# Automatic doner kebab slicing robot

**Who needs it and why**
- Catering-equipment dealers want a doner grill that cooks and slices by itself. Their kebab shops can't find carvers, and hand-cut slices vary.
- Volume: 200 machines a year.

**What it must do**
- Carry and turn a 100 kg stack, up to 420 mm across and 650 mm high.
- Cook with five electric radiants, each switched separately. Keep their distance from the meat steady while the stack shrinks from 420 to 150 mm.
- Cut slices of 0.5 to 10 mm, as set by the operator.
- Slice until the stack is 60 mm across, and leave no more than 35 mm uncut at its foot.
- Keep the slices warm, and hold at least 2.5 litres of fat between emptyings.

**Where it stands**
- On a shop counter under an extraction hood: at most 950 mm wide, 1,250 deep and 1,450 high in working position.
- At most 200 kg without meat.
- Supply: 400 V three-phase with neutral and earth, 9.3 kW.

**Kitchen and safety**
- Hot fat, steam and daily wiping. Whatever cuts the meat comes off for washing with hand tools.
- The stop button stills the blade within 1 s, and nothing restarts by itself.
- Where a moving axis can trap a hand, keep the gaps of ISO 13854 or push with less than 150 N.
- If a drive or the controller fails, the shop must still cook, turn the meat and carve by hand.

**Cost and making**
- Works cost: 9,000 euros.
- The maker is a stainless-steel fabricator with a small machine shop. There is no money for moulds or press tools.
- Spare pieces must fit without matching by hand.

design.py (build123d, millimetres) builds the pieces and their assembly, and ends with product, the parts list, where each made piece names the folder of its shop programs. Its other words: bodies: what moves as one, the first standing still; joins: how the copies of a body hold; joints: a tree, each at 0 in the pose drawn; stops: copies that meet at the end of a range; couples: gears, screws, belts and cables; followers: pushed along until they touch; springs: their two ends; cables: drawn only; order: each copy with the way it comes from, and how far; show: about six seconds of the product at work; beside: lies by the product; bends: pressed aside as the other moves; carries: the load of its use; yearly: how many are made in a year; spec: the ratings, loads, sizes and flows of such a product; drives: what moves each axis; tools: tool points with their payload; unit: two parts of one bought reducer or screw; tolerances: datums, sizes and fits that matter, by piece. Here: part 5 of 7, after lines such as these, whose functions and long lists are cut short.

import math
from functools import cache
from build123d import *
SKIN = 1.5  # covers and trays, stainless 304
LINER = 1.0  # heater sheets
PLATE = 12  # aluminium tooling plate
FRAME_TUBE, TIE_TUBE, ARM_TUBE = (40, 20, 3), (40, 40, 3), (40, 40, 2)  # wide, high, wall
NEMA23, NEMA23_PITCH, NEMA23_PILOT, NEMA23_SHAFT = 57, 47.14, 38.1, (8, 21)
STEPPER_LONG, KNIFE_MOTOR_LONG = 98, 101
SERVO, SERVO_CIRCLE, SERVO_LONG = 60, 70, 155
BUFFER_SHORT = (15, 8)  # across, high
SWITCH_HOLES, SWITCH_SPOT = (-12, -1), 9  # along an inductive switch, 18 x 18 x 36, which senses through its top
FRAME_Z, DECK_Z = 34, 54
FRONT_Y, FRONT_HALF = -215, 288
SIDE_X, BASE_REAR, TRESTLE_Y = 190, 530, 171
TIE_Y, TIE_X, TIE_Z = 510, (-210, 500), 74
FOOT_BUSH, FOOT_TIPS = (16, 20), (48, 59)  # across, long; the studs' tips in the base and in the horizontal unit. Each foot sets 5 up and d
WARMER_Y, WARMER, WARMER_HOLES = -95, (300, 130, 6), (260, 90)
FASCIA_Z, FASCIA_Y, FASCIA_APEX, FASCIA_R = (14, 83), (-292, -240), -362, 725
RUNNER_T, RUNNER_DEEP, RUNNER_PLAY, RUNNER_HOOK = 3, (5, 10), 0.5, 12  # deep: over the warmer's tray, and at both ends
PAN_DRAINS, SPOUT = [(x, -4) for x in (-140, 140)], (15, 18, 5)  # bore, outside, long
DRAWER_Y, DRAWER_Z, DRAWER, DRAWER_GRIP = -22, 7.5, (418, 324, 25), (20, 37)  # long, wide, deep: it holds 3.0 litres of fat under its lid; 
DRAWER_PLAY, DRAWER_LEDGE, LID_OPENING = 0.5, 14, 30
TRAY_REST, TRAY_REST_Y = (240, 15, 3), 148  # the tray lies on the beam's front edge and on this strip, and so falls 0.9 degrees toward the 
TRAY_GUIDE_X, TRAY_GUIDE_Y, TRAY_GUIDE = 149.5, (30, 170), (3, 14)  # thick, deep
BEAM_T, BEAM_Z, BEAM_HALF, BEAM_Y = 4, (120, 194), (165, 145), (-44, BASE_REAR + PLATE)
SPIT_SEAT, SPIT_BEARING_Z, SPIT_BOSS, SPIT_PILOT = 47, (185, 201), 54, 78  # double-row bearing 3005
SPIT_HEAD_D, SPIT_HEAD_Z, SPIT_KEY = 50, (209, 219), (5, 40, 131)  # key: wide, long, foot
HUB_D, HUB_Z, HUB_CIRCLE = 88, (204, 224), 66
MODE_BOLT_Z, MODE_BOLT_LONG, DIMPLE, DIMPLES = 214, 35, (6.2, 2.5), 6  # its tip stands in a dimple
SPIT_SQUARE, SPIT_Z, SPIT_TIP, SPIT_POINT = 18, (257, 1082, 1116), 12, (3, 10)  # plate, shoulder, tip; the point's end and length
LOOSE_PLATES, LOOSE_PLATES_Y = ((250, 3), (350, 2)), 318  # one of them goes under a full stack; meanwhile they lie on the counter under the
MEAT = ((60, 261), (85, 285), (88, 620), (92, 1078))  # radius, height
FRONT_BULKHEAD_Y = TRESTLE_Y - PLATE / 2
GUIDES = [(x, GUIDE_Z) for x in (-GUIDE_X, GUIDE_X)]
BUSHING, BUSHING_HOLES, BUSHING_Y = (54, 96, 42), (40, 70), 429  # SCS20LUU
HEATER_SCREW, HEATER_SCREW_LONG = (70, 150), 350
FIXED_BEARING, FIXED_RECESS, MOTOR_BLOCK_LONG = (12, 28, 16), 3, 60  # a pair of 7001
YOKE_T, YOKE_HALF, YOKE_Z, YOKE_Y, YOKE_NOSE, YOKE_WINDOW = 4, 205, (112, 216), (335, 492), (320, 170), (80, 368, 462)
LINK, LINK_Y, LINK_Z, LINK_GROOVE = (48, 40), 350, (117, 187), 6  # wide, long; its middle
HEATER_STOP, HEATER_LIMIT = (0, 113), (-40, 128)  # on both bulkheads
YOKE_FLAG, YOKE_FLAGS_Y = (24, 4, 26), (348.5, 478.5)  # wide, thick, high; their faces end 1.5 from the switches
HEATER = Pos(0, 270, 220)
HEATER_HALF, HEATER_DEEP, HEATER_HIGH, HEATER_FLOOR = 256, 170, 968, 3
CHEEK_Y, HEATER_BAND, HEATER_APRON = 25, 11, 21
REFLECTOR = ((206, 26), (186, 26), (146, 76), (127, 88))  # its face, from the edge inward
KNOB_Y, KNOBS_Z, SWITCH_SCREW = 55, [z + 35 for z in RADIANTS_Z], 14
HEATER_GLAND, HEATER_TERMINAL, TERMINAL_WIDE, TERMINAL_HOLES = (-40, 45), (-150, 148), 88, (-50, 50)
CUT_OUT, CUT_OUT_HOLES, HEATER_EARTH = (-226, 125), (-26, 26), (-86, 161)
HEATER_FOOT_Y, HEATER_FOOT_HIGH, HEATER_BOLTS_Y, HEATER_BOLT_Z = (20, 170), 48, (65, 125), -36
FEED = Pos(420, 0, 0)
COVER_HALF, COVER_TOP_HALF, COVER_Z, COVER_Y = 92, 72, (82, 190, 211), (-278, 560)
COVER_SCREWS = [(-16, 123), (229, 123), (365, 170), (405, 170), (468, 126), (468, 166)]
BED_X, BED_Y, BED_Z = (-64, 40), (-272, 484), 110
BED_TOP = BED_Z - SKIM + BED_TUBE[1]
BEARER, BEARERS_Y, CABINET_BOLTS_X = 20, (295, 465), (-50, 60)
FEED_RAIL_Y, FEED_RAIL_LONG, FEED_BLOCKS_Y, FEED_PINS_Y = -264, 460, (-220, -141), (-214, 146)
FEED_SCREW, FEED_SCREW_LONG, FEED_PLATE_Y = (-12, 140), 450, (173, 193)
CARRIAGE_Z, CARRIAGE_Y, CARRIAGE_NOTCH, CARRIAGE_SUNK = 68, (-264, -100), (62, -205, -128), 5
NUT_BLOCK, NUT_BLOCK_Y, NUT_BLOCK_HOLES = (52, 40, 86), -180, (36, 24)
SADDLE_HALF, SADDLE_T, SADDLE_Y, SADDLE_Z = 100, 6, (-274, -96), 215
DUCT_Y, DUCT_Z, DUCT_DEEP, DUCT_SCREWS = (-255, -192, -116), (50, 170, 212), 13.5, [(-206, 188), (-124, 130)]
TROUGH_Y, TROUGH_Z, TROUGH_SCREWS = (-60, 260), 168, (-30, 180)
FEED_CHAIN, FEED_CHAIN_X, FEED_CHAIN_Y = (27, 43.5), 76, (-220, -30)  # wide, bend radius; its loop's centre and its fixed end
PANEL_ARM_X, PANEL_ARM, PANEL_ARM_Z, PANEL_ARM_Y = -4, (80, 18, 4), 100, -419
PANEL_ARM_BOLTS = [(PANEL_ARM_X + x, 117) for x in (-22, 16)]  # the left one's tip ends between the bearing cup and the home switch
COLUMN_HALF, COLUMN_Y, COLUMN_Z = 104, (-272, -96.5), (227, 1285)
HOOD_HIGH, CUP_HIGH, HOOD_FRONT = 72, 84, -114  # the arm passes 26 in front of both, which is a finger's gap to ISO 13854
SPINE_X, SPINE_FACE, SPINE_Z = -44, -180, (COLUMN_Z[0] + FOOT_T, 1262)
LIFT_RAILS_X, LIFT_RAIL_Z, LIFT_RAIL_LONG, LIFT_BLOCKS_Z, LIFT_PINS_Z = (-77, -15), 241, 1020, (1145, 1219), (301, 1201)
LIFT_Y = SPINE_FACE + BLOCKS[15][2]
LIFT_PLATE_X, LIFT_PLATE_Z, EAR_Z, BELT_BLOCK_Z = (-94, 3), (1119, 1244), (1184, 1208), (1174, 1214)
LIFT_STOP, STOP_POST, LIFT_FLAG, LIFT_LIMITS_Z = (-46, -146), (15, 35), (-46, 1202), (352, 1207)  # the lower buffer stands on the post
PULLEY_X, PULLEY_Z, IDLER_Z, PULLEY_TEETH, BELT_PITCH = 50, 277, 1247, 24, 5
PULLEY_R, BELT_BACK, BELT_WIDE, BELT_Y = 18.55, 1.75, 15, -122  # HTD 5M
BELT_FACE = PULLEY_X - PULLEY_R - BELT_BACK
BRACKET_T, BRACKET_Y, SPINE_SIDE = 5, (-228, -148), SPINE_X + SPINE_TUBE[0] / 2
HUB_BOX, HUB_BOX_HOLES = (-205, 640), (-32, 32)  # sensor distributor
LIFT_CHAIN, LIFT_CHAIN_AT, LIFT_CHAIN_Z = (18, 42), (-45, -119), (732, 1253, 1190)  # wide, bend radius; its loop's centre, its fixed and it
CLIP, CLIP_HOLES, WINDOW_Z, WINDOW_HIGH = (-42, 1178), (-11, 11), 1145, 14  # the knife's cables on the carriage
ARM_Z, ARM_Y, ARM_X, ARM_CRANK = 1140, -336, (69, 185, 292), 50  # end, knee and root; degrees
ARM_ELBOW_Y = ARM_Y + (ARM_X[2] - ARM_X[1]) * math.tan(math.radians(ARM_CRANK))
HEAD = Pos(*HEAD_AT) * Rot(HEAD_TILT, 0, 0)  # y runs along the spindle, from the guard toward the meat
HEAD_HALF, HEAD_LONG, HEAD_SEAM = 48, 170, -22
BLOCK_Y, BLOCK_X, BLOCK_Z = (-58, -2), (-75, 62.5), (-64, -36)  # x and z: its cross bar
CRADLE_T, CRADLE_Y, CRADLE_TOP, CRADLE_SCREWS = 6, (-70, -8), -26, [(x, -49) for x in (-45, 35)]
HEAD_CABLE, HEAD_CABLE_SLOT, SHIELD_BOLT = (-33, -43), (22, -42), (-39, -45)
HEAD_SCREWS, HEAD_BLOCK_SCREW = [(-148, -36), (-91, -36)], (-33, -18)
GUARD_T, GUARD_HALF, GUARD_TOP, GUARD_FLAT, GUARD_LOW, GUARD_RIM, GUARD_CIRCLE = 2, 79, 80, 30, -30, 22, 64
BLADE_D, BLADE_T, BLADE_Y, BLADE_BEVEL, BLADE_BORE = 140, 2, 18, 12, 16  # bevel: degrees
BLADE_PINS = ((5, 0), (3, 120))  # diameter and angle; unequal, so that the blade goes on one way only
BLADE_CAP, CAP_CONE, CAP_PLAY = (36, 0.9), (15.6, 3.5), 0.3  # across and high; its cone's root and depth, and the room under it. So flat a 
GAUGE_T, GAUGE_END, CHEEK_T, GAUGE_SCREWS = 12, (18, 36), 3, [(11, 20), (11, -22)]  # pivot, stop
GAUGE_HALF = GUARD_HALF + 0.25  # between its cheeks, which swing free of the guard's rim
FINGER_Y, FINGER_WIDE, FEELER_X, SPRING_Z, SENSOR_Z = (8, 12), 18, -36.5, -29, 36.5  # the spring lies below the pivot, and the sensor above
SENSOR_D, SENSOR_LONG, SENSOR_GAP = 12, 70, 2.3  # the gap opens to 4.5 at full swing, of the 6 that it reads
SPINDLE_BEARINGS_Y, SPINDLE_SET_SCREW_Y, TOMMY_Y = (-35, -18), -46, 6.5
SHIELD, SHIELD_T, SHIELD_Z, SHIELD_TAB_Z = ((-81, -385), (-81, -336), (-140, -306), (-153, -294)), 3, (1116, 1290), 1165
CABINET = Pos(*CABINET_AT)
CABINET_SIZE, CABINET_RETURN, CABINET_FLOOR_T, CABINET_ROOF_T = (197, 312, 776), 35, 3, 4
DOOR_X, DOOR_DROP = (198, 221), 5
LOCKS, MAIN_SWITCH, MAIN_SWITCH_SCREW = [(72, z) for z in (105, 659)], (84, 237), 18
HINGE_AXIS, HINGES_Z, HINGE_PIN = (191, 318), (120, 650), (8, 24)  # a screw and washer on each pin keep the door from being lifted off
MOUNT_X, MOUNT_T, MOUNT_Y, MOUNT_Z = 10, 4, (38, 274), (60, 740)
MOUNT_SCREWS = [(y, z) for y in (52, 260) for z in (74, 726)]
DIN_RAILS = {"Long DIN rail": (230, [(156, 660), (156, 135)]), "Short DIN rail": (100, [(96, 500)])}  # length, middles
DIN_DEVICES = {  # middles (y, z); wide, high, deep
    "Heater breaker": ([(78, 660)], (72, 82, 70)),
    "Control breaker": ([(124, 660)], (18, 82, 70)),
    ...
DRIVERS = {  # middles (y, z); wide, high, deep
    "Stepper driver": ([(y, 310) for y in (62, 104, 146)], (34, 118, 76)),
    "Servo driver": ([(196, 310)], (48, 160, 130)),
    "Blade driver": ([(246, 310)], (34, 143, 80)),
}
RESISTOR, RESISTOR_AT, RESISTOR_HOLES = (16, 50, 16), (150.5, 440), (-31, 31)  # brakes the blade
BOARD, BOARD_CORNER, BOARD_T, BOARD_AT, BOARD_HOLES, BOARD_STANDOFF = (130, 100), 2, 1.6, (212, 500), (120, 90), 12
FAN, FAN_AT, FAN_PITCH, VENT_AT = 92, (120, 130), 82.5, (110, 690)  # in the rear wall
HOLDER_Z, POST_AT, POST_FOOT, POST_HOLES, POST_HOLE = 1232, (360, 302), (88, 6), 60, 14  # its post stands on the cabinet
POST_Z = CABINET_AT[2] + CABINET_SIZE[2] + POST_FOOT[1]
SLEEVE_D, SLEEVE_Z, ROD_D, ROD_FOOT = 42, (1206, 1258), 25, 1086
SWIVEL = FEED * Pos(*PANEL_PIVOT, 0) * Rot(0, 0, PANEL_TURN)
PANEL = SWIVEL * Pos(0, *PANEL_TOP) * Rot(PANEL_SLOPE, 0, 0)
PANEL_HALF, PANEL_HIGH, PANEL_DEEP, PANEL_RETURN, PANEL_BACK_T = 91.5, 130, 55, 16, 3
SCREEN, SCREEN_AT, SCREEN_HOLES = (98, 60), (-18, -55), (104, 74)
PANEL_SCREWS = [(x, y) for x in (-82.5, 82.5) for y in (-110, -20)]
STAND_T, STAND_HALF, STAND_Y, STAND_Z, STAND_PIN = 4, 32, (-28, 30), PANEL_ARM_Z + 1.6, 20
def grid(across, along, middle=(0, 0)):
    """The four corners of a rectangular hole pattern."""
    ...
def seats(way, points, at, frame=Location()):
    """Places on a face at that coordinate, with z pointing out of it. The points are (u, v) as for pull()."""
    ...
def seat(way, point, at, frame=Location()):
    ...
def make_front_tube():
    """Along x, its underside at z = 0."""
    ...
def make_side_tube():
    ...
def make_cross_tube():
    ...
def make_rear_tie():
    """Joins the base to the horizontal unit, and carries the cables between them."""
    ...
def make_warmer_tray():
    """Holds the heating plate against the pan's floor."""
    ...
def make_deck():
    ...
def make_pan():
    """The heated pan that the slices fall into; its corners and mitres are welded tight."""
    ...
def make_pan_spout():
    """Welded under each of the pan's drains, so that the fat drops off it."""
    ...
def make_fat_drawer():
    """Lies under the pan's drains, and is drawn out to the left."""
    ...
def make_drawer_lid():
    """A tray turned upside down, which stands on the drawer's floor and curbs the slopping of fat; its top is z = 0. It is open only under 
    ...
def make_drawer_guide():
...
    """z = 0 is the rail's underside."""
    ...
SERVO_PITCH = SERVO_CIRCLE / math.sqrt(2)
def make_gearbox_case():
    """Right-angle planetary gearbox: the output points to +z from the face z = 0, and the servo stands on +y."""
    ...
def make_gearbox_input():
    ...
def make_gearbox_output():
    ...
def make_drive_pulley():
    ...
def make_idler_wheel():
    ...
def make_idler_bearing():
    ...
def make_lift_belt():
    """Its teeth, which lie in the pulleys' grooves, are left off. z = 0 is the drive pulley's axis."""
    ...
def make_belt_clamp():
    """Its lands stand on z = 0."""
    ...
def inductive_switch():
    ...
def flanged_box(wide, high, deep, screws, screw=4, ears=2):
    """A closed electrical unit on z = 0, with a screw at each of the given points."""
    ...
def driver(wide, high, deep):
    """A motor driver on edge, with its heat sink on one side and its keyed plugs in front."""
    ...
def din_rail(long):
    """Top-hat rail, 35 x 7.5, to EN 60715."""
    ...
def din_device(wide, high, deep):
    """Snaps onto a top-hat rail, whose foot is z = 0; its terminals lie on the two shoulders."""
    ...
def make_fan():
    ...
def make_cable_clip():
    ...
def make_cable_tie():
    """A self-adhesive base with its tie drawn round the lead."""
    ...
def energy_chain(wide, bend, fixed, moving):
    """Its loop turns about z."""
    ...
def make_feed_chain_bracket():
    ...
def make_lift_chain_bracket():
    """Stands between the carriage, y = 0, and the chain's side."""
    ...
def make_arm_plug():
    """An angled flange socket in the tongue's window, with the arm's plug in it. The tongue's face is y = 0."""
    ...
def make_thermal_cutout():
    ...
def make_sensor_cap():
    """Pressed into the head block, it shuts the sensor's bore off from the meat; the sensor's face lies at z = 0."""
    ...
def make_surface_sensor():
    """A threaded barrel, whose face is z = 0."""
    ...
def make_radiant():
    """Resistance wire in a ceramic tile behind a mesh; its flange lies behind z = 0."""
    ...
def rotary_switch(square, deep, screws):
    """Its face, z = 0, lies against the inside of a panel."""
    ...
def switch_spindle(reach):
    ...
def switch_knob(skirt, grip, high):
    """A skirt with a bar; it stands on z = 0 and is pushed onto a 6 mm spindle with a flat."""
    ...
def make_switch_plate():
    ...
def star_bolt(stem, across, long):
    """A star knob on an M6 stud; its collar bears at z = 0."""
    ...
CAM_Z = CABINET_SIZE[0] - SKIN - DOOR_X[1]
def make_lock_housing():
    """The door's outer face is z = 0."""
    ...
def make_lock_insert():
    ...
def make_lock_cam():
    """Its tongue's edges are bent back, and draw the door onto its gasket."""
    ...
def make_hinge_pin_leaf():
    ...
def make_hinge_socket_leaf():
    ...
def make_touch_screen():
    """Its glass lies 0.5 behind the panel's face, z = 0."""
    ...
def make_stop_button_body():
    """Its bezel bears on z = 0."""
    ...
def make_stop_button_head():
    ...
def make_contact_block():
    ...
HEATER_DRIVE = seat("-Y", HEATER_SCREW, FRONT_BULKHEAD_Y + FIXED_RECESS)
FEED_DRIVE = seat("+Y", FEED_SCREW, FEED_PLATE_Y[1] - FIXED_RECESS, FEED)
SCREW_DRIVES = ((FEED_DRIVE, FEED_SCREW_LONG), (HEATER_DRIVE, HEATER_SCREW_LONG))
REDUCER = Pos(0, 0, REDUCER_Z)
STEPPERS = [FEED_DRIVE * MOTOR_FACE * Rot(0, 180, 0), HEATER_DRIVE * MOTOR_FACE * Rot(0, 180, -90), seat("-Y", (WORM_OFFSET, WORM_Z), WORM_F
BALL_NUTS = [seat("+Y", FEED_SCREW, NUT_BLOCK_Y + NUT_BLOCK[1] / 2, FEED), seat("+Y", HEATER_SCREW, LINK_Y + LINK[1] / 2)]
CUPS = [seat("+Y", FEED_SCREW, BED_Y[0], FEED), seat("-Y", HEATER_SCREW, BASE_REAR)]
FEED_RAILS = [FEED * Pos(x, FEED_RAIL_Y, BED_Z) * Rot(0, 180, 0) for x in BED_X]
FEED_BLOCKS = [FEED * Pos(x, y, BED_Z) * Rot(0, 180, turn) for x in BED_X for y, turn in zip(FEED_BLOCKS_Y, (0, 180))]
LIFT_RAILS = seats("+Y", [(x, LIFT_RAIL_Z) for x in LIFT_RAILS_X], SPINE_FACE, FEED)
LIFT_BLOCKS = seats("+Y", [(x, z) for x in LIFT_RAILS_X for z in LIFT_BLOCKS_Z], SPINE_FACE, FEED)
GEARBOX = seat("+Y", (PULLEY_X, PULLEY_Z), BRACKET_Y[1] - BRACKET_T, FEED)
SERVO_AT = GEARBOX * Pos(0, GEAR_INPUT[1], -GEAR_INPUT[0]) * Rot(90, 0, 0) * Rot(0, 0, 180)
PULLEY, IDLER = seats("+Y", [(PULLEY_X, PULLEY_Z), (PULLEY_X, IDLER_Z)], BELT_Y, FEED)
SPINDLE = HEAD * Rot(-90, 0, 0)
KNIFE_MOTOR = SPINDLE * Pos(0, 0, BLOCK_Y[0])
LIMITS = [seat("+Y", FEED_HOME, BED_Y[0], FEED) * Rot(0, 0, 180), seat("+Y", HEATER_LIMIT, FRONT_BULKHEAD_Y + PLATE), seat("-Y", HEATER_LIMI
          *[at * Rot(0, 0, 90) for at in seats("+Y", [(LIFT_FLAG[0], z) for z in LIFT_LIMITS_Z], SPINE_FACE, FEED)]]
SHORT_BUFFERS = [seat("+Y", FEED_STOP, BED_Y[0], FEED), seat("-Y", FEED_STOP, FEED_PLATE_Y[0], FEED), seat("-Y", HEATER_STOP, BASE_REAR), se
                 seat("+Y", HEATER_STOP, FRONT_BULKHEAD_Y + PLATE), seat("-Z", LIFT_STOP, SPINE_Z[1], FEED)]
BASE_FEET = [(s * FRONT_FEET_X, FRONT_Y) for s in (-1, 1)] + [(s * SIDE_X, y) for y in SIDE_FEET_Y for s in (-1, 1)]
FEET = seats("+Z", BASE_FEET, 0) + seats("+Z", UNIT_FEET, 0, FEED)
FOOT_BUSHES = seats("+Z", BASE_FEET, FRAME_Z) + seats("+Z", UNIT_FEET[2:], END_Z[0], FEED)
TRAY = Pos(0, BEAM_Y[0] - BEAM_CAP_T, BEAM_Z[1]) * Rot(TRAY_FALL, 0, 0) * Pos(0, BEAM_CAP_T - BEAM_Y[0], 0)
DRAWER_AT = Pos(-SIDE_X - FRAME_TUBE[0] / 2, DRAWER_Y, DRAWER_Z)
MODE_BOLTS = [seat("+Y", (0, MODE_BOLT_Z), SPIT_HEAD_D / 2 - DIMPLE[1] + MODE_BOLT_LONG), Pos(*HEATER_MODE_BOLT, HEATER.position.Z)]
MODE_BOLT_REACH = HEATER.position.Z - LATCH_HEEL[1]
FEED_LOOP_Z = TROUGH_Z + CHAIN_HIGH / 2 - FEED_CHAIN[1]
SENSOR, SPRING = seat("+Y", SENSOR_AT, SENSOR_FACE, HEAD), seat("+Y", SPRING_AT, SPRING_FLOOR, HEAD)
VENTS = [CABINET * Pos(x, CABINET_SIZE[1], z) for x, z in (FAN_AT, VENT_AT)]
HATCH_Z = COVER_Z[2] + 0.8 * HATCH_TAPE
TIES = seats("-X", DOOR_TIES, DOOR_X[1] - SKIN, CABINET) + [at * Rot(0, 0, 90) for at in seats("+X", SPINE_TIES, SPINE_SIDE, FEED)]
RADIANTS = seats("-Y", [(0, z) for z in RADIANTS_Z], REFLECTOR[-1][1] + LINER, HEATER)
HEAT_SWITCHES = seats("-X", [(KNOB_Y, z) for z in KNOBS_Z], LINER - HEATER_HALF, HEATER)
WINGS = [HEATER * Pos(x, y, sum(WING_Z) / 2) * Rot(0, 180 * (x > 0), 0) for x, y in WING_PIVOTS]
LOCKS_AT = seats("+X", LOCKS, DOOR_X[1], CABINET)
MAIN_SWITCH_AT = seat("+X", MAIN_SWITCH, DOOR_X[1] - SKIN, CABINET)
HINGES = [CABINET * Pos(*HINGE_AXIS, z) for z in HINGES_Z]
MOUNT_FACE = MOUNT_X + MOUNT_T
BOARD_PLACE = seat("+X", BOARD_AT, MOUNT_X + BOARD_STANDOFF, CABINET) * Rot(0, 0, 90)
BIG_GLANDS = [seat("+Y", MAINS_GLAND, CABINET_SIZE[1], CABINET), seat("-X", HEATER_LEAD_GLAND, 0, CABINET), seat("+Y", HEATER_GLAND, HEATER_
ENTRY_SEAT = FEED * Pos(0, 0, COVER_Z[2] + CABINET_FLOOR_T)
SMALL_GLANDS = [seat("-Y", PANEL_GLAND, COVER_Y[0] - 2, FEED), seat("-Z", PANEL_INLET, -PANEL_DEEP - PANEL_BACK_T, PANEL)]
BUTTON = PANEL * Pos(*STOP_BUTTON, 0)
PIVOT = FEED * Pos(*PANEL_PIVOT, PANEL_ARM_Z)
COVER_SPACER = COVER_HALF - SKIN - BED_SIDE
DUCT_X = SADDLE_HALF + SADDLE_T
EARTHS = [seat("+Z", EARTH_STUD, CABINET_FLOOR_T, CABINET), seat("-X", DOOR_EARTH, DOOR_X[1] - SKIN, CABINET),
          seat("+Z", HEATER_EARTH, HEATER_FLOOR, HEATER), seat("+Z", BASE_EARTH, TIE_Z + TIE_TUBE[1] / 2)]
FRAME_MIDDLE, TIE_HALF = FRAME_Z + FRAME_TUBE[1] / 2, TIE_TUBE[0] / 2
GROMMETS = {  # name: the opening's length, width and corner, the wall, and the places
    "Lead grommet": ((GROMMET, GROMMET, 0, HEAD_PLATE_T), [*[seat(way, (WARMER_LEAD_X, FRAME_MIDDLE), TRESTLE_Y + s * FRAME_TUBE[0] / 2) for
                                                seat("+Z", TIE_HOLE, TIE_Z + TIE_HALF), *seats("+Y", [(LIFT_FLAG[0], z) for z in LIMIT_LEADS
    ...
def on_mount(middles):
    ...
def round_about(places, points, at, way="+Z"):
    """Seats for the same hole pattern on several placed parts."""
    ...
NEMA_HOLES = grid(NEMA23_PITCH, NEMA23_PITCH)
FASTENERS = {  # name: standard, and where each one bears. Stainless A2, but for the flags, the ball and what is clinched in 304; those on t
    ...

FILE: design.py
    "Cradle screw": ("ISO7380 M6x16", seats("-Z", CRADLE_SCREWS, BLOCK_Z[0] - CRADLE_T, HEAD)),
    "Shield bolt": ("ISO4017 M6x20", seats("-X", [SHIELD_BOLT], SHIELD[0][0] - SHIELD_T, HEAD)),
    "Knife motor screw": ("ISO4762 M5x16", round_about([KNIFE_MOTOR], NEMA_HOLES, -5, "-Z")),
    "Spindle set screw": ("ISO4026 M4x4", seats("+Z", [(0, SPINDLE_SET_SCREW_Y - 2)], 7.5, HEAD)),
    **{name: (f"ISO8740 {d}x8", seats("+Z", spot, BLADE_Y + BLADE_T - 8.2, SPINDLE)) for name, (d, _), spot in zip(("Blade pin", "Thin blade pin"), BLADE_PINS, BLADE_PINS_AT)},
    "Blade screw": ("ISO10642 M6x16", [SPINDLE * Pos(0, 0, BLADE_Y + BLADE_T + BLADE_CAP[1])]),
    "Guard screw": ("ISO7380 M4x10", seats("+Y", GUARD_SCREWS, 0, HEAD)),
    "Gauge screw": ("SHOULDER M4x8", seats("-X", GAUGE_SCREWS, -GUARD_HALF - SHOULDERS[4][1], HEAD) + seats("+X", GAUGE_SCREWS, GUARD_HALF + SHOULDERS[4][1], HEAD)),
    "Spring pilot": ("ISO8740 8x10", seats("+Y", [SPRING_AT], FINGER_Y[1] - 10, HEAD)),
    "Head nut": ("CLINCH M4", [*seats("+X", GAUGE_SCREWS, GUARD_T - GUARD_HALF, HEAD), *seats("-X", GAUGE_SCREWS, GUARD_HALF - GUARD_T, HEAD),
                               *seats("+X", HEAD_SCREWS, SKIN + 2 - HEAD_HALF, HEAD), *seats("-X", HEAD_SCREWS, HEAD_HALF - SKIN - 2, HEAD)]),
    "Head cover screw": ("ISO7380 M4x8", seats("-X", HEAD_SCREWS + [HEAD_BLOCK_SCREW], -HEAD_HALF, HEAD) + seats("+X", HEAD_SCREWS + [HEAD_BLOCK_SCREW], HEAD_HALF, HEAD)),
    "Cabinet bolt": ("ISO4762 M6x16", seats("+Z", CABINET_BOLTS, COVER_Z[2] + CABINET_FLOOR_T, FEED)),
    "Plate standoff": ("STANDOFF M6x10", seats("+X", MOUNT_SCREWS, 0, CABINET)),
    "Plate screw": ("ISO7380 M6x10", on_mount(MOUNT_SCREWS)),
    "Earth stud": ("WELDSTUD M6x12", EARTHS),
    "Earth nut": ("ISO4032 M6", [at * Pos(0, 0, 0.8) for at in EARTHS]),  # the wire's ring lug under it is left out.
    "DIN rail screw": ("ISO7380 M4x6", seats("+X", DIN_SCREWS, MOUNT_FACE + 1, CABINET)),
    "Driver screw": ("ISO7380 M4x6", seats("+X", DRIVER_SCREWS + RESISTOR_SCREWS, MOUNT_FACE + 2, CABINET)),
    "Board standoff": ("STANDOFF M3x12", seats("+X", BOARD_SCREWS, MOUNT_X, CABINET)),
    "Board screw": ("ISO7380 M3x6", seats("+X", BOARD_SCREWS, MOUNT_X + BOARD_STANDOFF + BOARD_T, CABINET)),
    "Fan screw": ("ISO7380 M4x10", seats("+Y", FAN_SCREWS, CABINET_SIZE[1], CABINET)),
    "Main switch screw": ("ISO7380 M4x12", seats("+X", MAIN_SWITCH_SCREWS, DOOR_X[1] + 3.5, CABINET)),
    "Cam screw": ("ISO7380 M5x10", round_about(LOCKS_AT, [(0, 0)], CAM_Z - 3, "-Z")),
    "Hinge washer": ("ISO7089 M5", round_about(HINGES, [(0, 0)], HINGE_PIN[1])),

    "Hinge screw": ("ISO7380 M5x8", round_about(HINGES, [(0, 0)], HINGE_PIN[1] + WASHERS["ISO7089 M5"][2])),
    "Post washer": ("ISO7094 M6", seats("+Z", POST_SCREWS, POST_Z)),
    "Post screw": ("ISO4762 M6x20", seats("+Z", POST_SCREWS, POST_Z + WASHERS["ISO7094 M6"][2])),
    "Post nut": ("CLINCH M6", seats("-Z", POST_SCREWS, POST_Z - POST_FOOT[1] - CABINET_ROOF_T)),
    "Panel arm bolt": ("ISO7380 M6x12", seats("-Y", PANEL_ARM_BOLTS, COVER_Y[0] - 2 - PANEL_ARM[2], FEED)),
    "Panel stop pin": ("ISO8740 8x10", seats("+Z", [(0, STAND_PIN)], -PANEL_ARM[2], PIVOT)),
    "Panel pivot bolt": ("ISO4017 M8x20", seats("-Z", [(0, 0)], -PANEL_ARM[2], PIVOT)),
    "Panel slip washer": ("NYLON M8x30", [PIVOT]),
    "Panel wave washer": ("DIN137 M8", [PIVOT * Pos(0, 0, 1.6 + STAND_T)]),
    "Panel pivot nut": ("ISO7040 M8", [PIVOT * Pos(0, 0, 2.1 + STAND_T)]),
    "Screen standoff": ("WELDBUSH M3x6.5", seats("-Z", SCREEN_SCREWS, -SKIN, PANEL)),
    "Screen screw": ("ISO7380 M3x6", seats("-Z", SCREEN_SCREWS, -10, PANEL)),
    "Panel screw": ("ISO7380 M3x8", seats("-Z", PANEL_SCREWS, -PANEL_DEEP - PANEL_BACK_T, PANEL)),
    "Panel nut": ("CLINCH M3", seats("+Z", PANEL_SCREWS, SKIN - PANEL_DEEP, PANEL)),
}


def fasteners(name):
    size, places = FASTENERS[name]
    return [place * standard(size) for place in places]


def placed(piece, places):
    return [place * piece for place in places]


def lined(name):
    size, places = GROMMETS[name]
    return placed(grommet(*size), places)


def on_rail(name):
    middles, size = DIN_DEVICES[name]
    return placed(din_device(*size), on_mount(middles))


if __name__ == "__main__":
    assembly = Compound(children=[
        Pos(0, FRONT_Y, FRAME_Z) * make_front_tube(),  # Front tube-1
        *placed(make_side_tube(), [Pos(x, 0, FRAME_Z) for x in (-SIDE_X, SIDE_X)]),  # Side tube
        Pos(0, TRESTLE_Y, FRAME_Z) * make_cross_tube(),  # Cross tube-1
        Pos(0, TIE_Y, TIE_Z) * make_rear_tie(),  # Rear tie-1
        Pos(0, WARMER_Y, DECK_Z - WARMER[2]) * make_warmer_tray(),  # Warmer tray-1
        Pos(0, WARMER_Y, DECK_Z - WARMER[2]) * make_heating_plate(),  # Heating plate-1
        *placed(tube_plug(*FRAME_TUBE), [*[seat(way, (FRONT_Y, FRAME_MIDDLE), x) for way, x in (("-X", -FRONT_HALF), ("+X", FRONT_HALF))], *seats("+Y", [(-SIDE_X, FRAME_MIDDLE), (SIDE_X, FRAME_MIDDLE)], BASE_REAR)]),  # Tube plug
        *placed(tube_plug(*TIE_TUBE), [seat(way, (TIE_Y, TIE_Z), x) for way, x in zip(("-X", "+X"), TIE_X)]),  # Tie plug
        *lined("Lead grommet"),  # Lead grommet
        *lined("Tie grommet"),  # Tie grommet
        *lined("Bed grommet"),  # Bed grommet
        *placed(bush(10, *FOOT_BUSH), FOOT_BUSHES),  # Foot bush
        *placed(make_foot_pad(), FEET),  # Foot pad
        *placed(foot_stud(FOOT_TIPS[0]), FEET[:len(BASE_FEET)]),  # Foot stud
        *placed(foot_stud(FOOT_TIPS[1]), FEET[len(BASE_FEET):]),  # Long foot stud
        Pos(0, 0, DECK_Z) * make_deck(),  # Deck-1
        Pos(0, 0, DECK_Z) * make_pan(),  # Pan-1
        Pos(0, 0, FASCIA_Z[0]) * make_pan_fascia(),  # Pan fascia-1
        *placed(make_pan_runner(), [Pos(s * (SIDE_X - FRAME_TUBE[0] / 2 - RUNNER_PLAY - RUNNER_T / 2), 0, DECK_Z) for s in (-1, 1)]),  # Pan runner
        Pos(0, 0, DECK_Z + SKIN) * make_pan_strainer(),  # Pan strainer-1
        *placed(make_pan_spout(), seats("-Z", PAN_DRAINS, DECK_Z)),  # Pan spout
        *placed(make_drawer_guide(), [Pos(0, DRAWER_Y, DRAWER_Z) * Rot(0, 0, turn) * Pos(0, DRAWER[1] / 2 + DRAWER_PLAY, 0) for turn in (0, 180)]),  # Drawer guide
        DRAWER_AT * make_fat_drawer(),  # Fat drawer-1
        DRAWER_AT * Pos(0, 0, DRAWER[2]) * make_drawer_lid(),  # Drawer lid-1
        TRAY * make_drip_tray(),  # Drip tray-1
        TRAY * Pos(0, 0, SKIN) * make_tray_collar(),  # Tray collar-1
        *placed(make_tray_guide(), [TRAY * Pos(s * (TRAY_GUIDE_X + TRAY_GUIDE[0] / 2), 0, 0) for s in (-1, 1)]),  # Tray guide
        Pos(0, TRAY_REST_Y, BEAM_Z[1]) * make_tray_rest(),  # Tray rest-1
        Pos(0, 0, BEAM_Z[1]) * make_drive_beam(),  # Drive beam-1
        Pos(0, BEAM_Y[0], BEAM_Z[1]) * make_beam_cap(),  # Beam cap-1
        Pos(0, 0, 0) * make_beam_floor(),  # Beam floor-1
        Pos(0, 0, BEAM_Z[1]) * make_spit_housing(),  # Spit housing-1
        Pos(0, 0, SPIT_BEARING_Z[0]) * outer_ring("3005"),  # Spit bearing outer-1
        Pos(0, 0, SPIT_BEARING_Z[0]) * inner_ring("3005"),  # Spit bearing inner-1
        Pos(0, 0, SPIT_BEARING_Z[1]) * lip_seal(30, SPIT_SEAT),  # Spit seal-1
        REDUCER * make_worm_case(),  # Worm reducer-1
        REDUCER * make_worm(),  # Worm-1
        REDUCER * make_worm_wheel(),  # Worm wheel-1
        Pos(0, 0, 0) * make_spit_shaft(),  # Spit shaft-1
        Pos(4, 0, SPIT_KEY[2]) * make_parallel_key(),  # Spit key-1
        Pos(0, 0, HUB_Z[0]) * make_hub(),  # Hub-1
        Pos(0, 0, SPIT_HEAD_Z[1]) * make_hub_plate(),  # Hub plate-1
        MODE_BOLTS[0] * star_bolt(4, 22, MODE_BOLT_LONG),  # Spit mode bolt-1
        Pos(0, 0, SPIT_FOOT_Z) * make_spit(),  # Spit-1
        Pos(0, 0, SPIT_Z[0]) * make_meat_plate(),  # Meat plate-1
        Pos(0, LOOSE_PLATES_Y, 0) * make_wide_meat_plate(),  # Wide meat plate-1
        Pos(0, LOOSE_PLATES_Y, LOOSE_PLATES[1][1]) * make_middle_meat_plate(),  # Middle meat plate-1
        Pos(0, 0, MEAT[0][1]) * make_meat(),  # Meat-1
        *placed(motor_case(NEMA23, NEMA23_PITCH, STEPPER_LONG, NEMA23_PILOT, NEMA23_SHAFT[0]), STEPPERS),  # Stepper
        *placed(motor_rotor(NEMA23, STEPPER_LONG, *NEMA23_SHAFT), STEPPERS),  # Stepper rotor
        *placed(make_motor_block(), [at * Pos(0, 0, FIXED_RECESS) for at, _ in SCREW_DRIVES]),  # Motor block
        *placed(make_fixed_outer(), [at for at, _ in SCREW_DRIVES]),  # Fixed bearing outer
        *placed(make_fixed_inner(), [at for at, _ in SCREW_DRIVES]),  # Fixed bearing inner
        *placed(bush(12, 19, 8), [at * Pos(0, 0, FIXED_BEARING[2]) for at, _ in SCREW_DRIVES]),  # Bearing locknut
        *placed(make_coupling(), [at * Pos(0, 0, 26) for at, _ in SCREW_DRIVES]),  # Coupling
        *placed(make_bearing_cup(), CUPS),  # Bearing cup
        *placed(outer_ring("6000"), [at * Pos(0, 0, -long - 9) for at, long in SCREW_DRIVES]),  # End bearing outer
        *placed(inner_ring("6000"), [at * Pos(0, 0, -long - 9) for at, long in SCREW_DRIVES]),  # End bearing inner
        FEED_DRIVE * ball_screw(FEED_SCREW_LONG),  # Feed ball screw-1
        BALL_NUTS[0] * ball_nut(),  # Feed ball nut-1
        HEATER_DRIVE * ball_screw(HEATER_SCREW_LONG),  # Heater ball screw-1
        BALL_NUTS[1] * ball_nut(),  # Heater ball nut-1
        *placed(inductive_switch(), LIMITS),  # Limit switch
        *placed(buffer(*BUFFER_SHORT), SHORT_BUFFERS),  # Short buffer
        seat("+Z", LIFT_STOP, SPINE_Z[0], FEED) * make_stop_post(),  # Stop post-1
        Pos(0, FRONT_BULKHEAD_Y, 0) * make_front_bulkhead(),  # Front bulkhead-1
        Pos(0, BASE_REAR, 0) * make_rear_bulkhead(),  # Rear bulkhead-1
        *placed(make_guide_shaft(), seats("+Y", GUIDES, GUIDE_Y[0])),  # Guide shaft
        *placed(make_bushing(), [Pos(x, BUSHING_Y, YOKE_Z[0] + YOKE_T) for x, _ in GUIDES]),  # Ball bushing
        Pos(0, 0, 0) * make_heater_yoke(),  # Heater yoke-1
        *placed(make_yoke_flag(), [Pos(HEATER_LIMIT[0] + s * SWITCH_SPOT, y, YOKE_Z[0] + YOKE_T) for s, y in zip((-1, 1), YOKE_FLAGS_Y)]),  # Yoke flag
        Pos(0, 0, 0) * make_heater_link(),  # Heater link-1
        *placed(make_glider(), seats("+Z", GLIDERS, LINK_Z[1])),  # Glider
        Pos(0, LINK_Y, 0) * make_heater_latch(),  # Heater latch-1
        Pos(0, 0, 0) * make_latch_lug(),  # Latch lug-1
        MODE_BOLTS[1] * make_mode_tab(),  # Mode tab-1
        MODE_BOLTS[1] * star_bolt(20, 32, MODE_BOLT_REACH),  # Heater mode bolt-1
        HEATER * make_heater_floor(),  # Heater floor-1
        HEATER * make_heater_left_side(),  # Heater left side-1
        HEATER * make_heater_right_side(),  # Heater right side-1
        HEATER * make_reflector(),  # Reflector-1
        HEATER * Pos(0, REFLECTOR[-1][1], 0) * make_radiant_trim(),  # Radiant trim-1
        HEATER * Pos(0, CHEEK_Y, HEATER_HIGH - HEATER_BAND) * Rot(-HOOD_SLOPE, 0, 0) * make_heater_hood(),  # Heater hood-1
        HEATER * Pos(0, 0, HEATER_HIGH) * make_heater_roof(),  # Heater roof-1
        HEATER * Pos(0, HEATER_DEEP - LINER, 0) * make_heater_back(),  # Heater back-1
        *placed(make_heater_foot(), [HEATER * Pos(s * YOKE_HALF, sum(HEATER_FOOT_Y) / 2, 0) * Rot(0, 0, 90 - 90 * s) for s in (-1, 1)]),  # Heater foot
        *placed(make_heat_wing(), WINGS),  # Heat wing
        *placed(make_radiant(), RADIANTS),  # Radiant
        *placed(rotary_switch(44, 34, ((0, -SWITCH_SCREW), (0, SWITCH_SCREW))), HEAT_SWITCHES),  # Heat switch
        *placed(switch_spindle(17.5), HEAT_SWITCHES),  # Heat switch spindle
        *placed(switch_knob(46, 32, 33), [at * Pos(0, 0, 1.5) for at in HEAT_SWITCHES]),  # Heat knob
        HEATER * Pos(*HEATER_TERMINAL, HEATER_FLOOR) * flanged_box(TERMINAL_WIDE, 26, 22, tuple((x, 0) for x in TERMINAL_HOLES), 3),  # Heater terminal-1
        HEATER * Pos(*CUT_OUT, HEATER_FLOOR) * make_thermal_cutout(),  # Thermal cutout-1
        FEED * Pos(BED_X[0], 0, BED_Z) * make_left_bed_tube(),  # Left bed tube-1
        FEED * Pos(BED_X[1], 0, BED_Z) * make_right_bed_tube(),  # Right bed tube-1
        FEED * Pos(0, BED_Y[0], 0) * make_front_end_plate(),  # Front end plate-1
        FEED * Pos(0, BED_Y[0], 0) * make_foot_bar(),  # Foot bar-1
        FEED * Pos(0, BED_Y[1], 0) * make_rear_end_plate(),  # Rear end plate-1
        *placed(make_cabinet_bearer(), [FEED * Pos(0, y, BED_TOP) for y in BEARERS_Y]),  # Cabinet bearer
        FEED * Pos(0, FEED_PLATE_Y[0], 0) * make_feed_bearing_plate(),  # Feed bearing plate-1
        *placed(profile_rail(20, FEED_RAIL_LONG), FEED_RAILS),  # Feed rail
        *placed(rail_block(20), FEED_BLOCKS),  # Feed block
        FEED * Pos(0, 0, CARRIAGE_Z) * make_feed_carriage(),  # Feed carriage-1
        FEED * Pos(FEED_SCREW[0], NUT_BLOCK_Y, CARRIAGE_Z + PLATE) * make_nut_block(),  # Nut block-1
        FEED * Pos(-DUCT_X, 0, 0) * make_saddle_left_side(),  # Saddle left side-1
        FEED * Pos(SADDLE_HALF, 0, 0) * make_saddle_right_side(),  # Saddle right side-1
        FEED * Pos(0, 0, SADDLE_Z) * make_saddle_top(),  # Saddle top-1
        FEED * Pos(DUCT_X, 0, 0) * make_cable_duct(),  # Cable duct-1
        *placed(hex_spacer(DUCT_DEEP - SKIN), seats("+X", DUCT_SCREWS, DUCT_X, FEED)),  # Duct spacer
        FEED * Pos(BED_SIDE, 0, TROUGH_Z) * make_cable_trough(),  # Cable trough-1
        seat("+X", (FEED_CHAIN_Y[0], FEED_LOOP_Z), FEED_CHAIN_X, FEED) * energy_chain(*FEED_CHAIN, FEED_CHAIN_Y[1] - FEED_CHAIN_Y[0], 0),  # Feed chain-1
        FEED * Pos(FEED_CHAIN_X, FEED_CHAIN_Y[0], CARRIAGE_Z + PLATE) * make_feed_chain_bracket(),  # Feed chain bracket-1
        *placed(hex_spacer(COVER_SPACER), seats("+X", COVER_SCREWS, BED_SIDE, FEED)),  # Cover spacer
        FEED * make_feed_cover(),  # Feed cover-1
        FEED * Pos(0, COVER_Y[0], 0) * make_feed_cap(),  # Feed cap-1
        FEED * Pos(0, COVER_Y[1], 0) * make_feed_tail_cap(),  # Feed tail cap-1
        FEED * Pos(0, 0, COVER_Z[2]) * make_hatch_gasket(),  # Hatch gasket-1
        FEED * Pos(0, 0, HATCH_Z) * make_feed_hatch(),  # Feed hatch-1
        FEED * Pos(0, 0, COLUMN_Z[0]) * make_column_foot(),  # Column foot-1
        FEED * make_spine(),  # Spine-1
        FEED * Pos(0, 0, SPINE_Z[1]) * make_spine_head(),  # Spine head-1
        *placed(profile_rail(15, LIFT_RAIL_LONG), LIFT_RAILS),  # Lift rail
        *placed(rail_block(15), LIFT_BLOCKS),  # Lift block
        FEED * Pos(0, LIFT_Y, 0) * make_lift_carriage(),  # Lift carriage-1
        FEED * make_belt_block(),  # Belt block-1
        seat("+X", (BELT_Y, sum(BELT_BLOCK_Z) / 2), BELT_FACE, FEED) * make_belt_clamp(),  # Belt clamp-1
        FEED * Pos(PULLEY_X, BELT_Y, PULLEY_Z) * make_lift_belt(),  # Lift belt-1
        FEED * Pos(0, 0, PULLEY_Z) * make_gearbox_bracket(),  # Gearbox bracket-1
        GEARBOX * make_gearbox_case(),  # Gearbox-1
        GEARBOX * make_gearbox_input(),  # Gearbox input-1
        GEARBOX * make_gearbox_output(),  # Gearbox output-1
        SERVO_AT * motor_case(SERVO, SERVO_PITCH, SERVO_LONG, 50, 14),  # Servo-1
        SERVO_AT * motor_rotor(SERVO, SERVO_LONG, 14, 30),  # Servo rotor-1
        PULLEY * make_drive_pulley(),  # Drive pulley-1
        FEED * Pos(0, 0, IDLER_Z) * make_idler_bracket(),  # Idler bracket-1
        IDLER * Pos(0, 0, -PULLEY_HALF - IDLER_STANDOFF) * make_idler_axle(),  # Idler axle-1
        IDLER * make_idler_bearing(),  # Idler bearing-1
        IDLER * make_idler_wheel(),  # Idler wheel-1
        seat("+X", HUB_BOX, SPINE_SIDE, FEED) * flanged_box(30, 52, 22, tuple((0, v) for v in HUB_BOX_HOLES)),  # Sensor distributor-1

        seat("+Y", (LIFT_CHAIN_AT[0], LIFT_CHAIN_Z[0]), LIFT_CHAIN_AT[1], FEED) * Rot(0, 0, 90) * energy_chain(*LIFT_CHAIN, *(z - LIFT_CHAIN_Z[0] for z in LIFT_CHAIN_Z[1:])),  # Lift chain-1
        FEED * Pos(0, LIFT_Y + PLATE, 0) * make_lift_chain_bracket(),  # Lift chain bracket-1
        FEED * Pos(CLIP[0], LIFT_Y + PLATE, CLIP[1]) * Rot(-90, 0, 0) * make_cable_clip(),  # Cable clip-1
        Pos(ARM_X[2], LIFT_Y, ARM_Z) * make_arm_plug(),  # Arm plug-1
        FEED * Pos(0, 0, COLUMN_Z[0]) * make_column_cover(),  # Column cover-1
        FEED * Pos(0, 0, COLUMN_Z[1]) * make_column_cap(),  # Column cap-1
        FEED * Pos(0, 0, COLUMN_Z[0]) * make_column_back(),  # Column back-1
        FEED * Pos(0, 0, SPINE_Z[0] + 1) * make_slot_lip(),  # Slot lip-1
        FEED * make_slot_seal(),  # Slot seal-1
        FEED * make_brush_carrier(),  # Brush carrier-1
        FEED * Pos(0, 0, COLUMN_Z[1] - HOOD_HIGH) * make_slot_hood(),  # Slot hood-1
        FEED * Pos(0, 0, COLUMN_Z[0] + 0.5) * make_slot_cup(),  # Slot cup-1
        Pos(ARM_X[2], ARM_FLANGE_Y, ARM_Z) * make_arm_flange(),  # Arm flange-1
        Pos(ARM_X[2], ARM_ELBOW_Y, ARM_Z) * Rot(0, 0, 90) * make_arm_root(),  # Arm root-1
        Pos(ARM_X[1], ARM_Y, ARM_Z) * Rot(0, 0, ARM_CRANK) * make_arm_diagonal(),  # Arm diagonal-1
        Pos(ARM_X[0], ARM_Y, ARM_Z) * make_arm_front(),  # Arm front-1
        HEAD * make_arm_end(),  # Arm end-1
        HEAD * make_head_cradle(),  # Head cradle-1
        HEAD * make_head_block(),  # Head block-1
        KNIFE_MOTOR * Rot(0, 0, 180) * motor_case(NEMA23, NEMA23_PITCH, KNIFE_MOTOR_LONG, NEMA23_PILOT, NEMA23_SHAFT[0]),  # Knife motor-1
        KNIFE_MOTOR * Rot(0, 0, 180) * motor_rotor(NEMA23, KNIFE_MOTOR_LONG, *NEMA23_SHAFT),  # Knife rotor-1
        SPINDLE * make_spindle(),  # Spindle-1
        *placed(outer_ring("6002"), [SPINDLE * Pos(0, 0, y) for y in SPINDLE_BEARINGS_Y]),  # Spindle bearing outer
        *placed(inner_ring("6002"), [SPINDLE * Pos(0, 0, y) for y in SPINDLE_BEARINGS_Y]),  # Spindle bearing inner
        SPINDLE * Pos(0, 0, SPINDLE_BEARINGS_Y[1] - SPACER_LONG) * make_inner_spacer(),  # Inner spacer-1
        SPINDLE * Pos(0, 0, SPINDLE_BEARINGS_Y[1] - SPACER_LONG) * make_outer_spacer(),  # Outer spacer-1
        SPINDLE * Pos(0, 0, SPINDLE_BEARINGS_Y[0] - 1) * make_circlip(),  # Spindle circlip-1
        SPINDLE * Pos(0, 0, SPINDLE_BEARINGS_Y[1] + 9) * lip_seal(20, 32),  # Spindle seal-1
        SPINDLE * Pos(0, 0, BLADE_Y) * make_blade(),  # Blade-1
        SPINDLE * Pos(0, 0, BLADE_Y + BLADE_T) * make_blade_cap(),  # Blade cap-1
        HEAD * make_blade_guard(),  # Blade guard-1
        GAUGE * make_slice_gauge(),  # Slice gauge-1
        seat("+X", HEAD_CABLE, ARM_X[0], HEAD) * make_arm_bush(),  # Arm bush-1
        *placed(make_gauge_cheek(), [HEAD * Pos(x, 0, 0) for x in (-GAUGE_HALF - CHEEK_T, GAUGE_HALF)]),  # Gauge cheek
        HEAD * make_gauge_finger(),  # Gauge finger-1
        SPRING * make_gauge_spring(),  # Gauge spring-1
        SENSOR * make_surface_sensor(),  # Surface sensor-1
        SENSOR * make_sensor_cap(),  # Sensor cap-1
        seat("-Y", SENSOR_AT, BLOCK_Y[0], HEAD) * Rot(0, 0, 30) * thin_nut(SENSOR_D, 17, 4),  # Sensor nut-1
        HEAD * make_head_cover(),  # Head cover-1
        HEAD * make_head_floor(),  # Head floor-1
        Pos(0, 0, SHIELD_Z[0]) * make_splash_shield(),  # Splash shield-1
        CABINET * make_cabinet_shell(),  # Cabinet shell-1
        CABINET * make_cabinet_floor(),  # Cabinet floor-1
        ENTRY_SEAT * entry_plate("Column cable entry"),  # Column cable entry-1
        ENTRY_SEAT * entry_plate("Feed cable entry"),  # Feed cable entry-1
        ENTRY_SEAT * entry_plate("Base cable entry"),  # Base cable entry-1
        CABINET * ROOF_AT * make_cabinet_roof(),  # Cabinet roof-1
        CABINET * make_door_frame(),  # Door frame-1
        CABINET * make_cabinet_door(),  # Cabinet door-1
        CABINET * make_door_gasket(),  # Door gasket-1
        *placed(make_vent_hood(), VENTS),  # Vent hood
        *placed(make_vent_filter(), VENTS),  # Vent filter
        *placed(make_hinge_pin_leaf(), HINGES),  # Hinge pin leaf
        *placed(make_hinge_socket_leaf(), HINGES),  # Hinge socket leaf
        *placed(make_lock_housing(), LOCKS_AT),  # Lock housing
        *placed(make_lock_insert(), LOCKS_AT),  # Lock insert
        *placed(make_lock_cam(), LOCKS_AT),  # Lock cam
        *placed(thin_nut(22, 27, 5), [at * Pos(0, 0, -SKIN - 5) for at in LOCKS_AT]),  # Lock nut
        MAIN_SWITCH_AT * rotary_switch(48, 52, tuple(grid(2 * MAIN_SWITCH_SCREW, 2 * MAIN_SWITCH_SCREW))),  # Main switch-1
        MAIN_SWITCH_AT * switch_spindle(25),  # Main switch spindle-1
        MAIN_SWITCH_AT * Pos(0, 0, SKIN) * make_switch_plate(),  # Main switch plate-1
        MAIN_SWITCH_AT * Pos(0, 0, 9) * switch_knob(28, 34, 24),  # Main switch handle-1
        *placed(make_cable_tie(), TIES),  # Cable tie
        CABINET * Pos(MOUNT_X, 0, 0) * make_mounting_plate(),  # Mounting plate-1
        *placed(din_rail(DIN_RAILS["Long DIN rail"][0]), on_mount(DIN_RAILS["Long DIN rail"][1])),  # Long DIN rail
        *placed(din_rail(DIN_RAILS["Short DIN rail"][0]), on_mount(DIN_RAILS["Short DIN rail"][1])),  # Short DIN rail
        *on_rail("Heater breaker"),  # Heater breaker
        *on_rail("Control breaker"),  # Control breaker
        *on_rail("Contactor"),  # Contactor
        *on_rail("Drive contactor"),  # Drive contactor
        *on_rail("Safety relay"),  # Safety relay
        *on_rail("Relay module"),  # Relay module
        *on_rail("Logic supply"),  # Logic supply
        *on_rail("Drive supply"),  # Drive supply
        *on_rail("Terminal row"),  # Terminal row
        *placed(driver(*DRIVERS["Stepper driver"][1]), on_mount(DRIVERS["Stepper driver"][0])),  # Stepper driver
        *placed(driver(*DRIVERS["Servo driver"][1]), on_mount(DRIVERS["Servo driver"][0])),  # Servo driver
        *placed(driver(*DRIVERS["Blade driver"][1]), on_mount(DRIVERS["Blade driver"][0])),  # Blade driver
        on_mount([RESISTOR_AT])[0] * flanged_box(*RESISTOR, tuple((0, v) for v in RESISTOR_HOLES)),  # Brake resistor-1
        BOARD_PLACE * make_controller_board(),  # Controller board-1
        seat("-Y", FAN_AT, CABINET_SIZE[1] - SKIN, CABINET) * make_fan(),  # Cabinet fan-1
        *placed(gland(20), BIG_GLANDS),  # Mains gland
        *placed(thin_nut(20, 24, 4), [at * Pos(0, 0, -4 - t) for at, t in zip(BIG_GLANDS, (SKIN, SKIN, LINER))]),  # Mains gland nut
        *placed(gland(16), SMALL_GLANDS),  # Panel gland
        SMALL_GLANDS[1] * Pos(0, 0, -4 - PANEL_BACK_T) * thin_nut(16, 19, 4),  # Panel gland nut-1
        Pos(*POST_AT, POST_Z - POST_FOOT[1]) * make_post_foot(),  # Post foot-1
        Plane((*POST_AT, POST_Z), (0, 0, 1), (-1, 0, 0)).location * make_holder_post(),  # Holder post-1
        Plane((*POST_AT, HOLDER_Z), (-1, 0, 0), (0, 0, -1)).location * make_holder_beam(),  # Holder beam-1
        Pos(0, POST_AT[1], HOLDER_Z) * Rot(0, 0, -90) * make_holder_arm(),  # Holder arm-1
        Pos(0, 0, SLEEVE_Z[0]) * make_holder_sleeve(),  # Holder sleeve-1
        seat("-X", (0, HOLDER_Z), -ROD_D / 2 - 12) * star_bolt(6, 22, 12),  # Holder clamp screw-1
        Pos(0, 0, ROD_FOOT) * make_holder_rod(),  # Holder rod-1
        Pos(0, 0, SLEEVE_Z[1]) * make_holder_knob(),  # Holder knob-1
        PIVOT * make_panel_arm(),  # Panel arm-1
        SWIVEL * Pos(0, 0, STAND_Z) * make_panel_stand(),  # Panel stand-1
        PANEL * Pos(0, 0, -PANEL_DEEP) * make_panel_back(),  # Panel back-1
        PANEL * make_panel_box(),  # Panel box-1
        PANEL * Pos(*SCREEN_AT, 0) * make_touch_screen(),  # Touch screen-1
        BUTTON * bush(22.3, 36, 1),  # Stop ring-1
        BUTTON * Pos(0, 0, 1) * make_stop_button_body(),  # Stop button-1
        BUTTON * Pos(0, 0, 1) * make_stop_button_head(),  # Stop button head-1
        BUTTON * Pos(0, 0, -SKIN - 6) * bush(22, 26.5, 6),  # Stop button nut-1
        BUTTON * Pos(0, 0, 1) * make_contact_block(),  # Stop contacts-1
        *fasteners("Foot locknut"),  # Foot locknut
        *fasteners("Foot bar screw"),  # Foot bar screw
        *fasteners("Warmer screw"),  # Warmer screw
        *fasteners("Deck screw"),  # Deck screw
        *fasteners("Flush rivet nut"),  # Flush rivet nut
        *fasteners("Weld nut"),  # Weld nut
        *fasteners("Trestle bolt"),  # Trestle bolt
        *fasteners("Bulkhead bolt"),  # Bulkhead bolt
        *fasteners("Guide screw"),  # Guide screw
        *fasteners("Bushing screw"),  # Bushing screw
        *fasteners("Beam screw"),  # Beam screw
        *fasteners("Beam floor screw"),  # Beam floor screw
        *fasteners("Housing flange screw"),  # Housing flange screw
        *fasteners("Housing screw"),  # Housing screw
        *fasteners("Spit motor screw"),  # Spit motor screw
        *fasteners("Hub screw"),  # Hub screw
        *fasteners("Latch pivot"),  # Latch pivot
        *fasteners("Spit ball"),  # Spit ball
        *fasteners("Motor block screw"),  # Motor block screw
        *fasteners("Ball nut screw"),  # Ball nut screw
        *fasteners("Cup screw"),  # Cup screw
        *fasteners("Limit switch screw"),  # Limit switch screw
        *fasteners("Heater bolt"),  # Heater bolt
        *fasteners("Radiant screw"),  # Radiant screw
        *fasteners("Trim screw"),  # Trim screw
        *fasteners("Heat switch screw"),  # Heat switch screw
        *fasteners("Terminal screw"),  # Terminal screw
        *fasteners("Heater back screw"),  # Heater back screw
        *fasteners("Lower wing pin"),  # Lower wing pin
        *fasteners("Wing wave washer"),  # Wing wave washer
        *fasteners("Wing dome nut"),  # Wing dome nut
        *fasteners("Upper wing pin"),  # Upper wing pin
        *fasteners("Wing pin nut"),  # Wing pin nut
        *fasteners("Unit bolt"),  # Unit bolt
        *fasteners("Rail pin"),  # Rail pin
        *fasteners("Feed rail screw"),  # Feed rail screw
        *fasteners("Feed block screw"),  # Feed block screw
        *fasteners("Feed flag"),  # Feed flag
        *fasteners("Feed flag nut"),  # Feed flag nut
        *fasteners("Nut block screw"),  # Nut block screw
        *fasteners("Bearing plate screw"),  # Bearing plate screw
        *fasteners("Bearer screw"),  # Bearer screw
        *fasteners("Trough screw"),  # Trough screw
        *fasteners("Chain screw"),  # Chain screw
        *fasteners("Trough nut"),  # Trough nut
        *fasteners("Hatch screw"),  # Hatch screw
        *fasteners("Hatch nut"),  # Hatch nut
        *fasteners("Feed cover screw"),  # Feed cover screw
        *fasteners("Feed cap screw"),  # Feed cap screw
        *fasteners("Tail cap screw"),  # Tail cap screw
        *fasteners("Saddle screw"),  # Saddle screw
        *fasteners("Saddle dowel"),  # Saddle dowel
        *fasteners("Duct screw"),  # Duct screw
        *fasteners("Column dowel"),  # Column dowel
        *fasteners("Column bolt"),  # Column bolt
        *fasteners("Lift rail screw"),  # Lift rail screw
        *fasteners("Lift block screw"),  # Lift block screw
        *fasteners("Switch flag"),  # Switch flag
        *fasteners("Flag washer"),  # Flag washer
        *fasteners("Gearbox bracket screw"),  # Gearbox bracket screw
        *fasteners("Gearbox screw"),  # Gearbox screw
        *fasteners("Servo screw"),  # Servo screw
        *fasteners("Pulley set screw"),  # Pulley set screw
        *fasteners("Idler bracket screw"),  # Idler bracket screw
        *fasteners("Tension screw"),  # Tension screw
        *fasteners("Idler nut"),  # Idler nut
        *fasteners("Idler washer"),  # Idler washer
        *fasteners("Idler screw"),  # Idler screw
        *fasteners("Belt block screw"),  # Belt block screw
        *fasteners("Belt clamp screw"),  # Belt clamp screw
        *fasteners("Distributor screw"),  # Distributor screw
        *fasteners("Clip screw"),  # Clip screw
        *fasteners("Plug screw"),  # Plug screw
        *fasteners("Brush screw"),  # Brush screw
        *fasteners("Column cover screw"),  # Column cover screw
        *fasteners("Column back screw"),  # Column back screw
        *fasteners("Column cap screw"),  # Column cap screw
        *fasteners("Arm screw"),  # Arm screw
        *fasteners("Cradle screw"),  # Cradle screw
        *fasteners("Shield bolt"),  # Shield bolt
        *fasteners("Knife motor screw"),  # Knife motor screw
        *fasteners("Spindle set screw"),  # Spindle set screw
        *fasteners("Blade pin"),  # Blade pin
        *fasteners("Thin blade pin"),  # Thin blade pin
        *fasteners("Blade screw"),  # Blade screw
        *fasteners("Guard screw"),  # Guard screw
        *fasteners("Gauge screw"),  # Gauge screw
        *fasteners("Spring pilot"),  # Spring pilot
        *fasteners("Head nut"),  # Head nut
        *fasteners("Head cover screw"),  # Head cover screw
        *fasteners("Cabinet bolt"),  # Cabinet bolt
        *fasteners("Plate standoff"),  # Plate standoff
        *fasteners("Plate screw"),  # Plate screw
        *fasteners("Earth stud"),  # Earth stud
        *fasteners("Earth nut"),  # Earth nut
        *fasteners("DIN rail screw"),  # DIN rail screw
        *fasteners("Driver screw"),  # Driver screw
        *fasteners("Board standoff"),  # Board standoff
        *fasteners("Board screw"),  # Board screw
        *fasteners("Fan screw"),  # Fan screw
        *fasteners("Main switch screw"),  # Main switch screw
        *fasteners("Cam screw"),  # Cam screw
        *fasteners("Hinge washer"),  # Hinge washer
        *fasteners("Hinge screw"),  # Hinge screw
        *fasteners("Post washer"),  # Post washer
        *fasteners("Post screw"),  # Post screw
        *fasteners("Post nut"),  # Post nut
        *fasteners("Panel arm bolt"),  # Panel arm bolt
        *fasteners("Panel stop pin"),  # Panel stop pin
        *fasteners("Panel pivot bolt"),  # Panel pivot bolt
        *fasteners("Panel slip washer"),  # Panel slip washer
        *fasteners("Panel wave washer"),  # Panel wave washer
        *fasteners("Panel pivot nut"),  # Panel pivot nut
        *fasteners("Screen standoff"),  # Screen standoff
        *fasteners("Screen screw"),  # Screen screw
        *fasteners("Panel screw"),  # Panel screw
        *fasteners("Panel nut"),  # Panel nut
    ])


# ================================================================ the product
COUNT = {name: len(places) for name, (_, places) in FASTENERS.items()}
PIECES = {name: {"bought": size, "finish": "stainless steel"} for name, (size, _) in FASTENERS.items()}
for flag in ("Switch flag", "Feed flag"):
    PIECES[flag]["finish"] = "zinc steel"
STAINLESS, ALUMINIUM, BLACK = "stainless steel 304", "aluminium 6061-T6", "black plastic"


def made(material, finish, *names):
    """Pieces that the shop makes: each is a name, or a name and a count."""
    for name, count in ((n, 1) if isinstance(n, str) else n for n in names):
        PIECES[name], COUNT[name] = {"folder": name.lower().replace(" ", "_"), "material": material, "finish": finish}, count


def bought(name, what, finish, grams, count=1, threads=(), **more):
    PIECES[name], COUNT[name] = {"bought": what, "finish": finish, "grams": grams, **more}, count
    if threads:
        PIECES[name]["threads"] = list(threads)


def threads(d, points, start, end, male=False, axis="Z", pitch=None):
    spot = {"X": lambda u, v, w: [w, u, v], "Y": lambda u, v, w: [u, w, v], "Z": lambda u, v, w: [u, v, w]}[axis]
    pitch = pitch or {3: 0.5, 4: 0.7, 5: 0.8, 6: 1}.get(d, 1.5)
    return [{"male": male, "d": d, "pitch": pitch, "from": spot(*p, start), "to": spot(*p, end)} for p in points]


ON_AXIS = [(0, 0)]
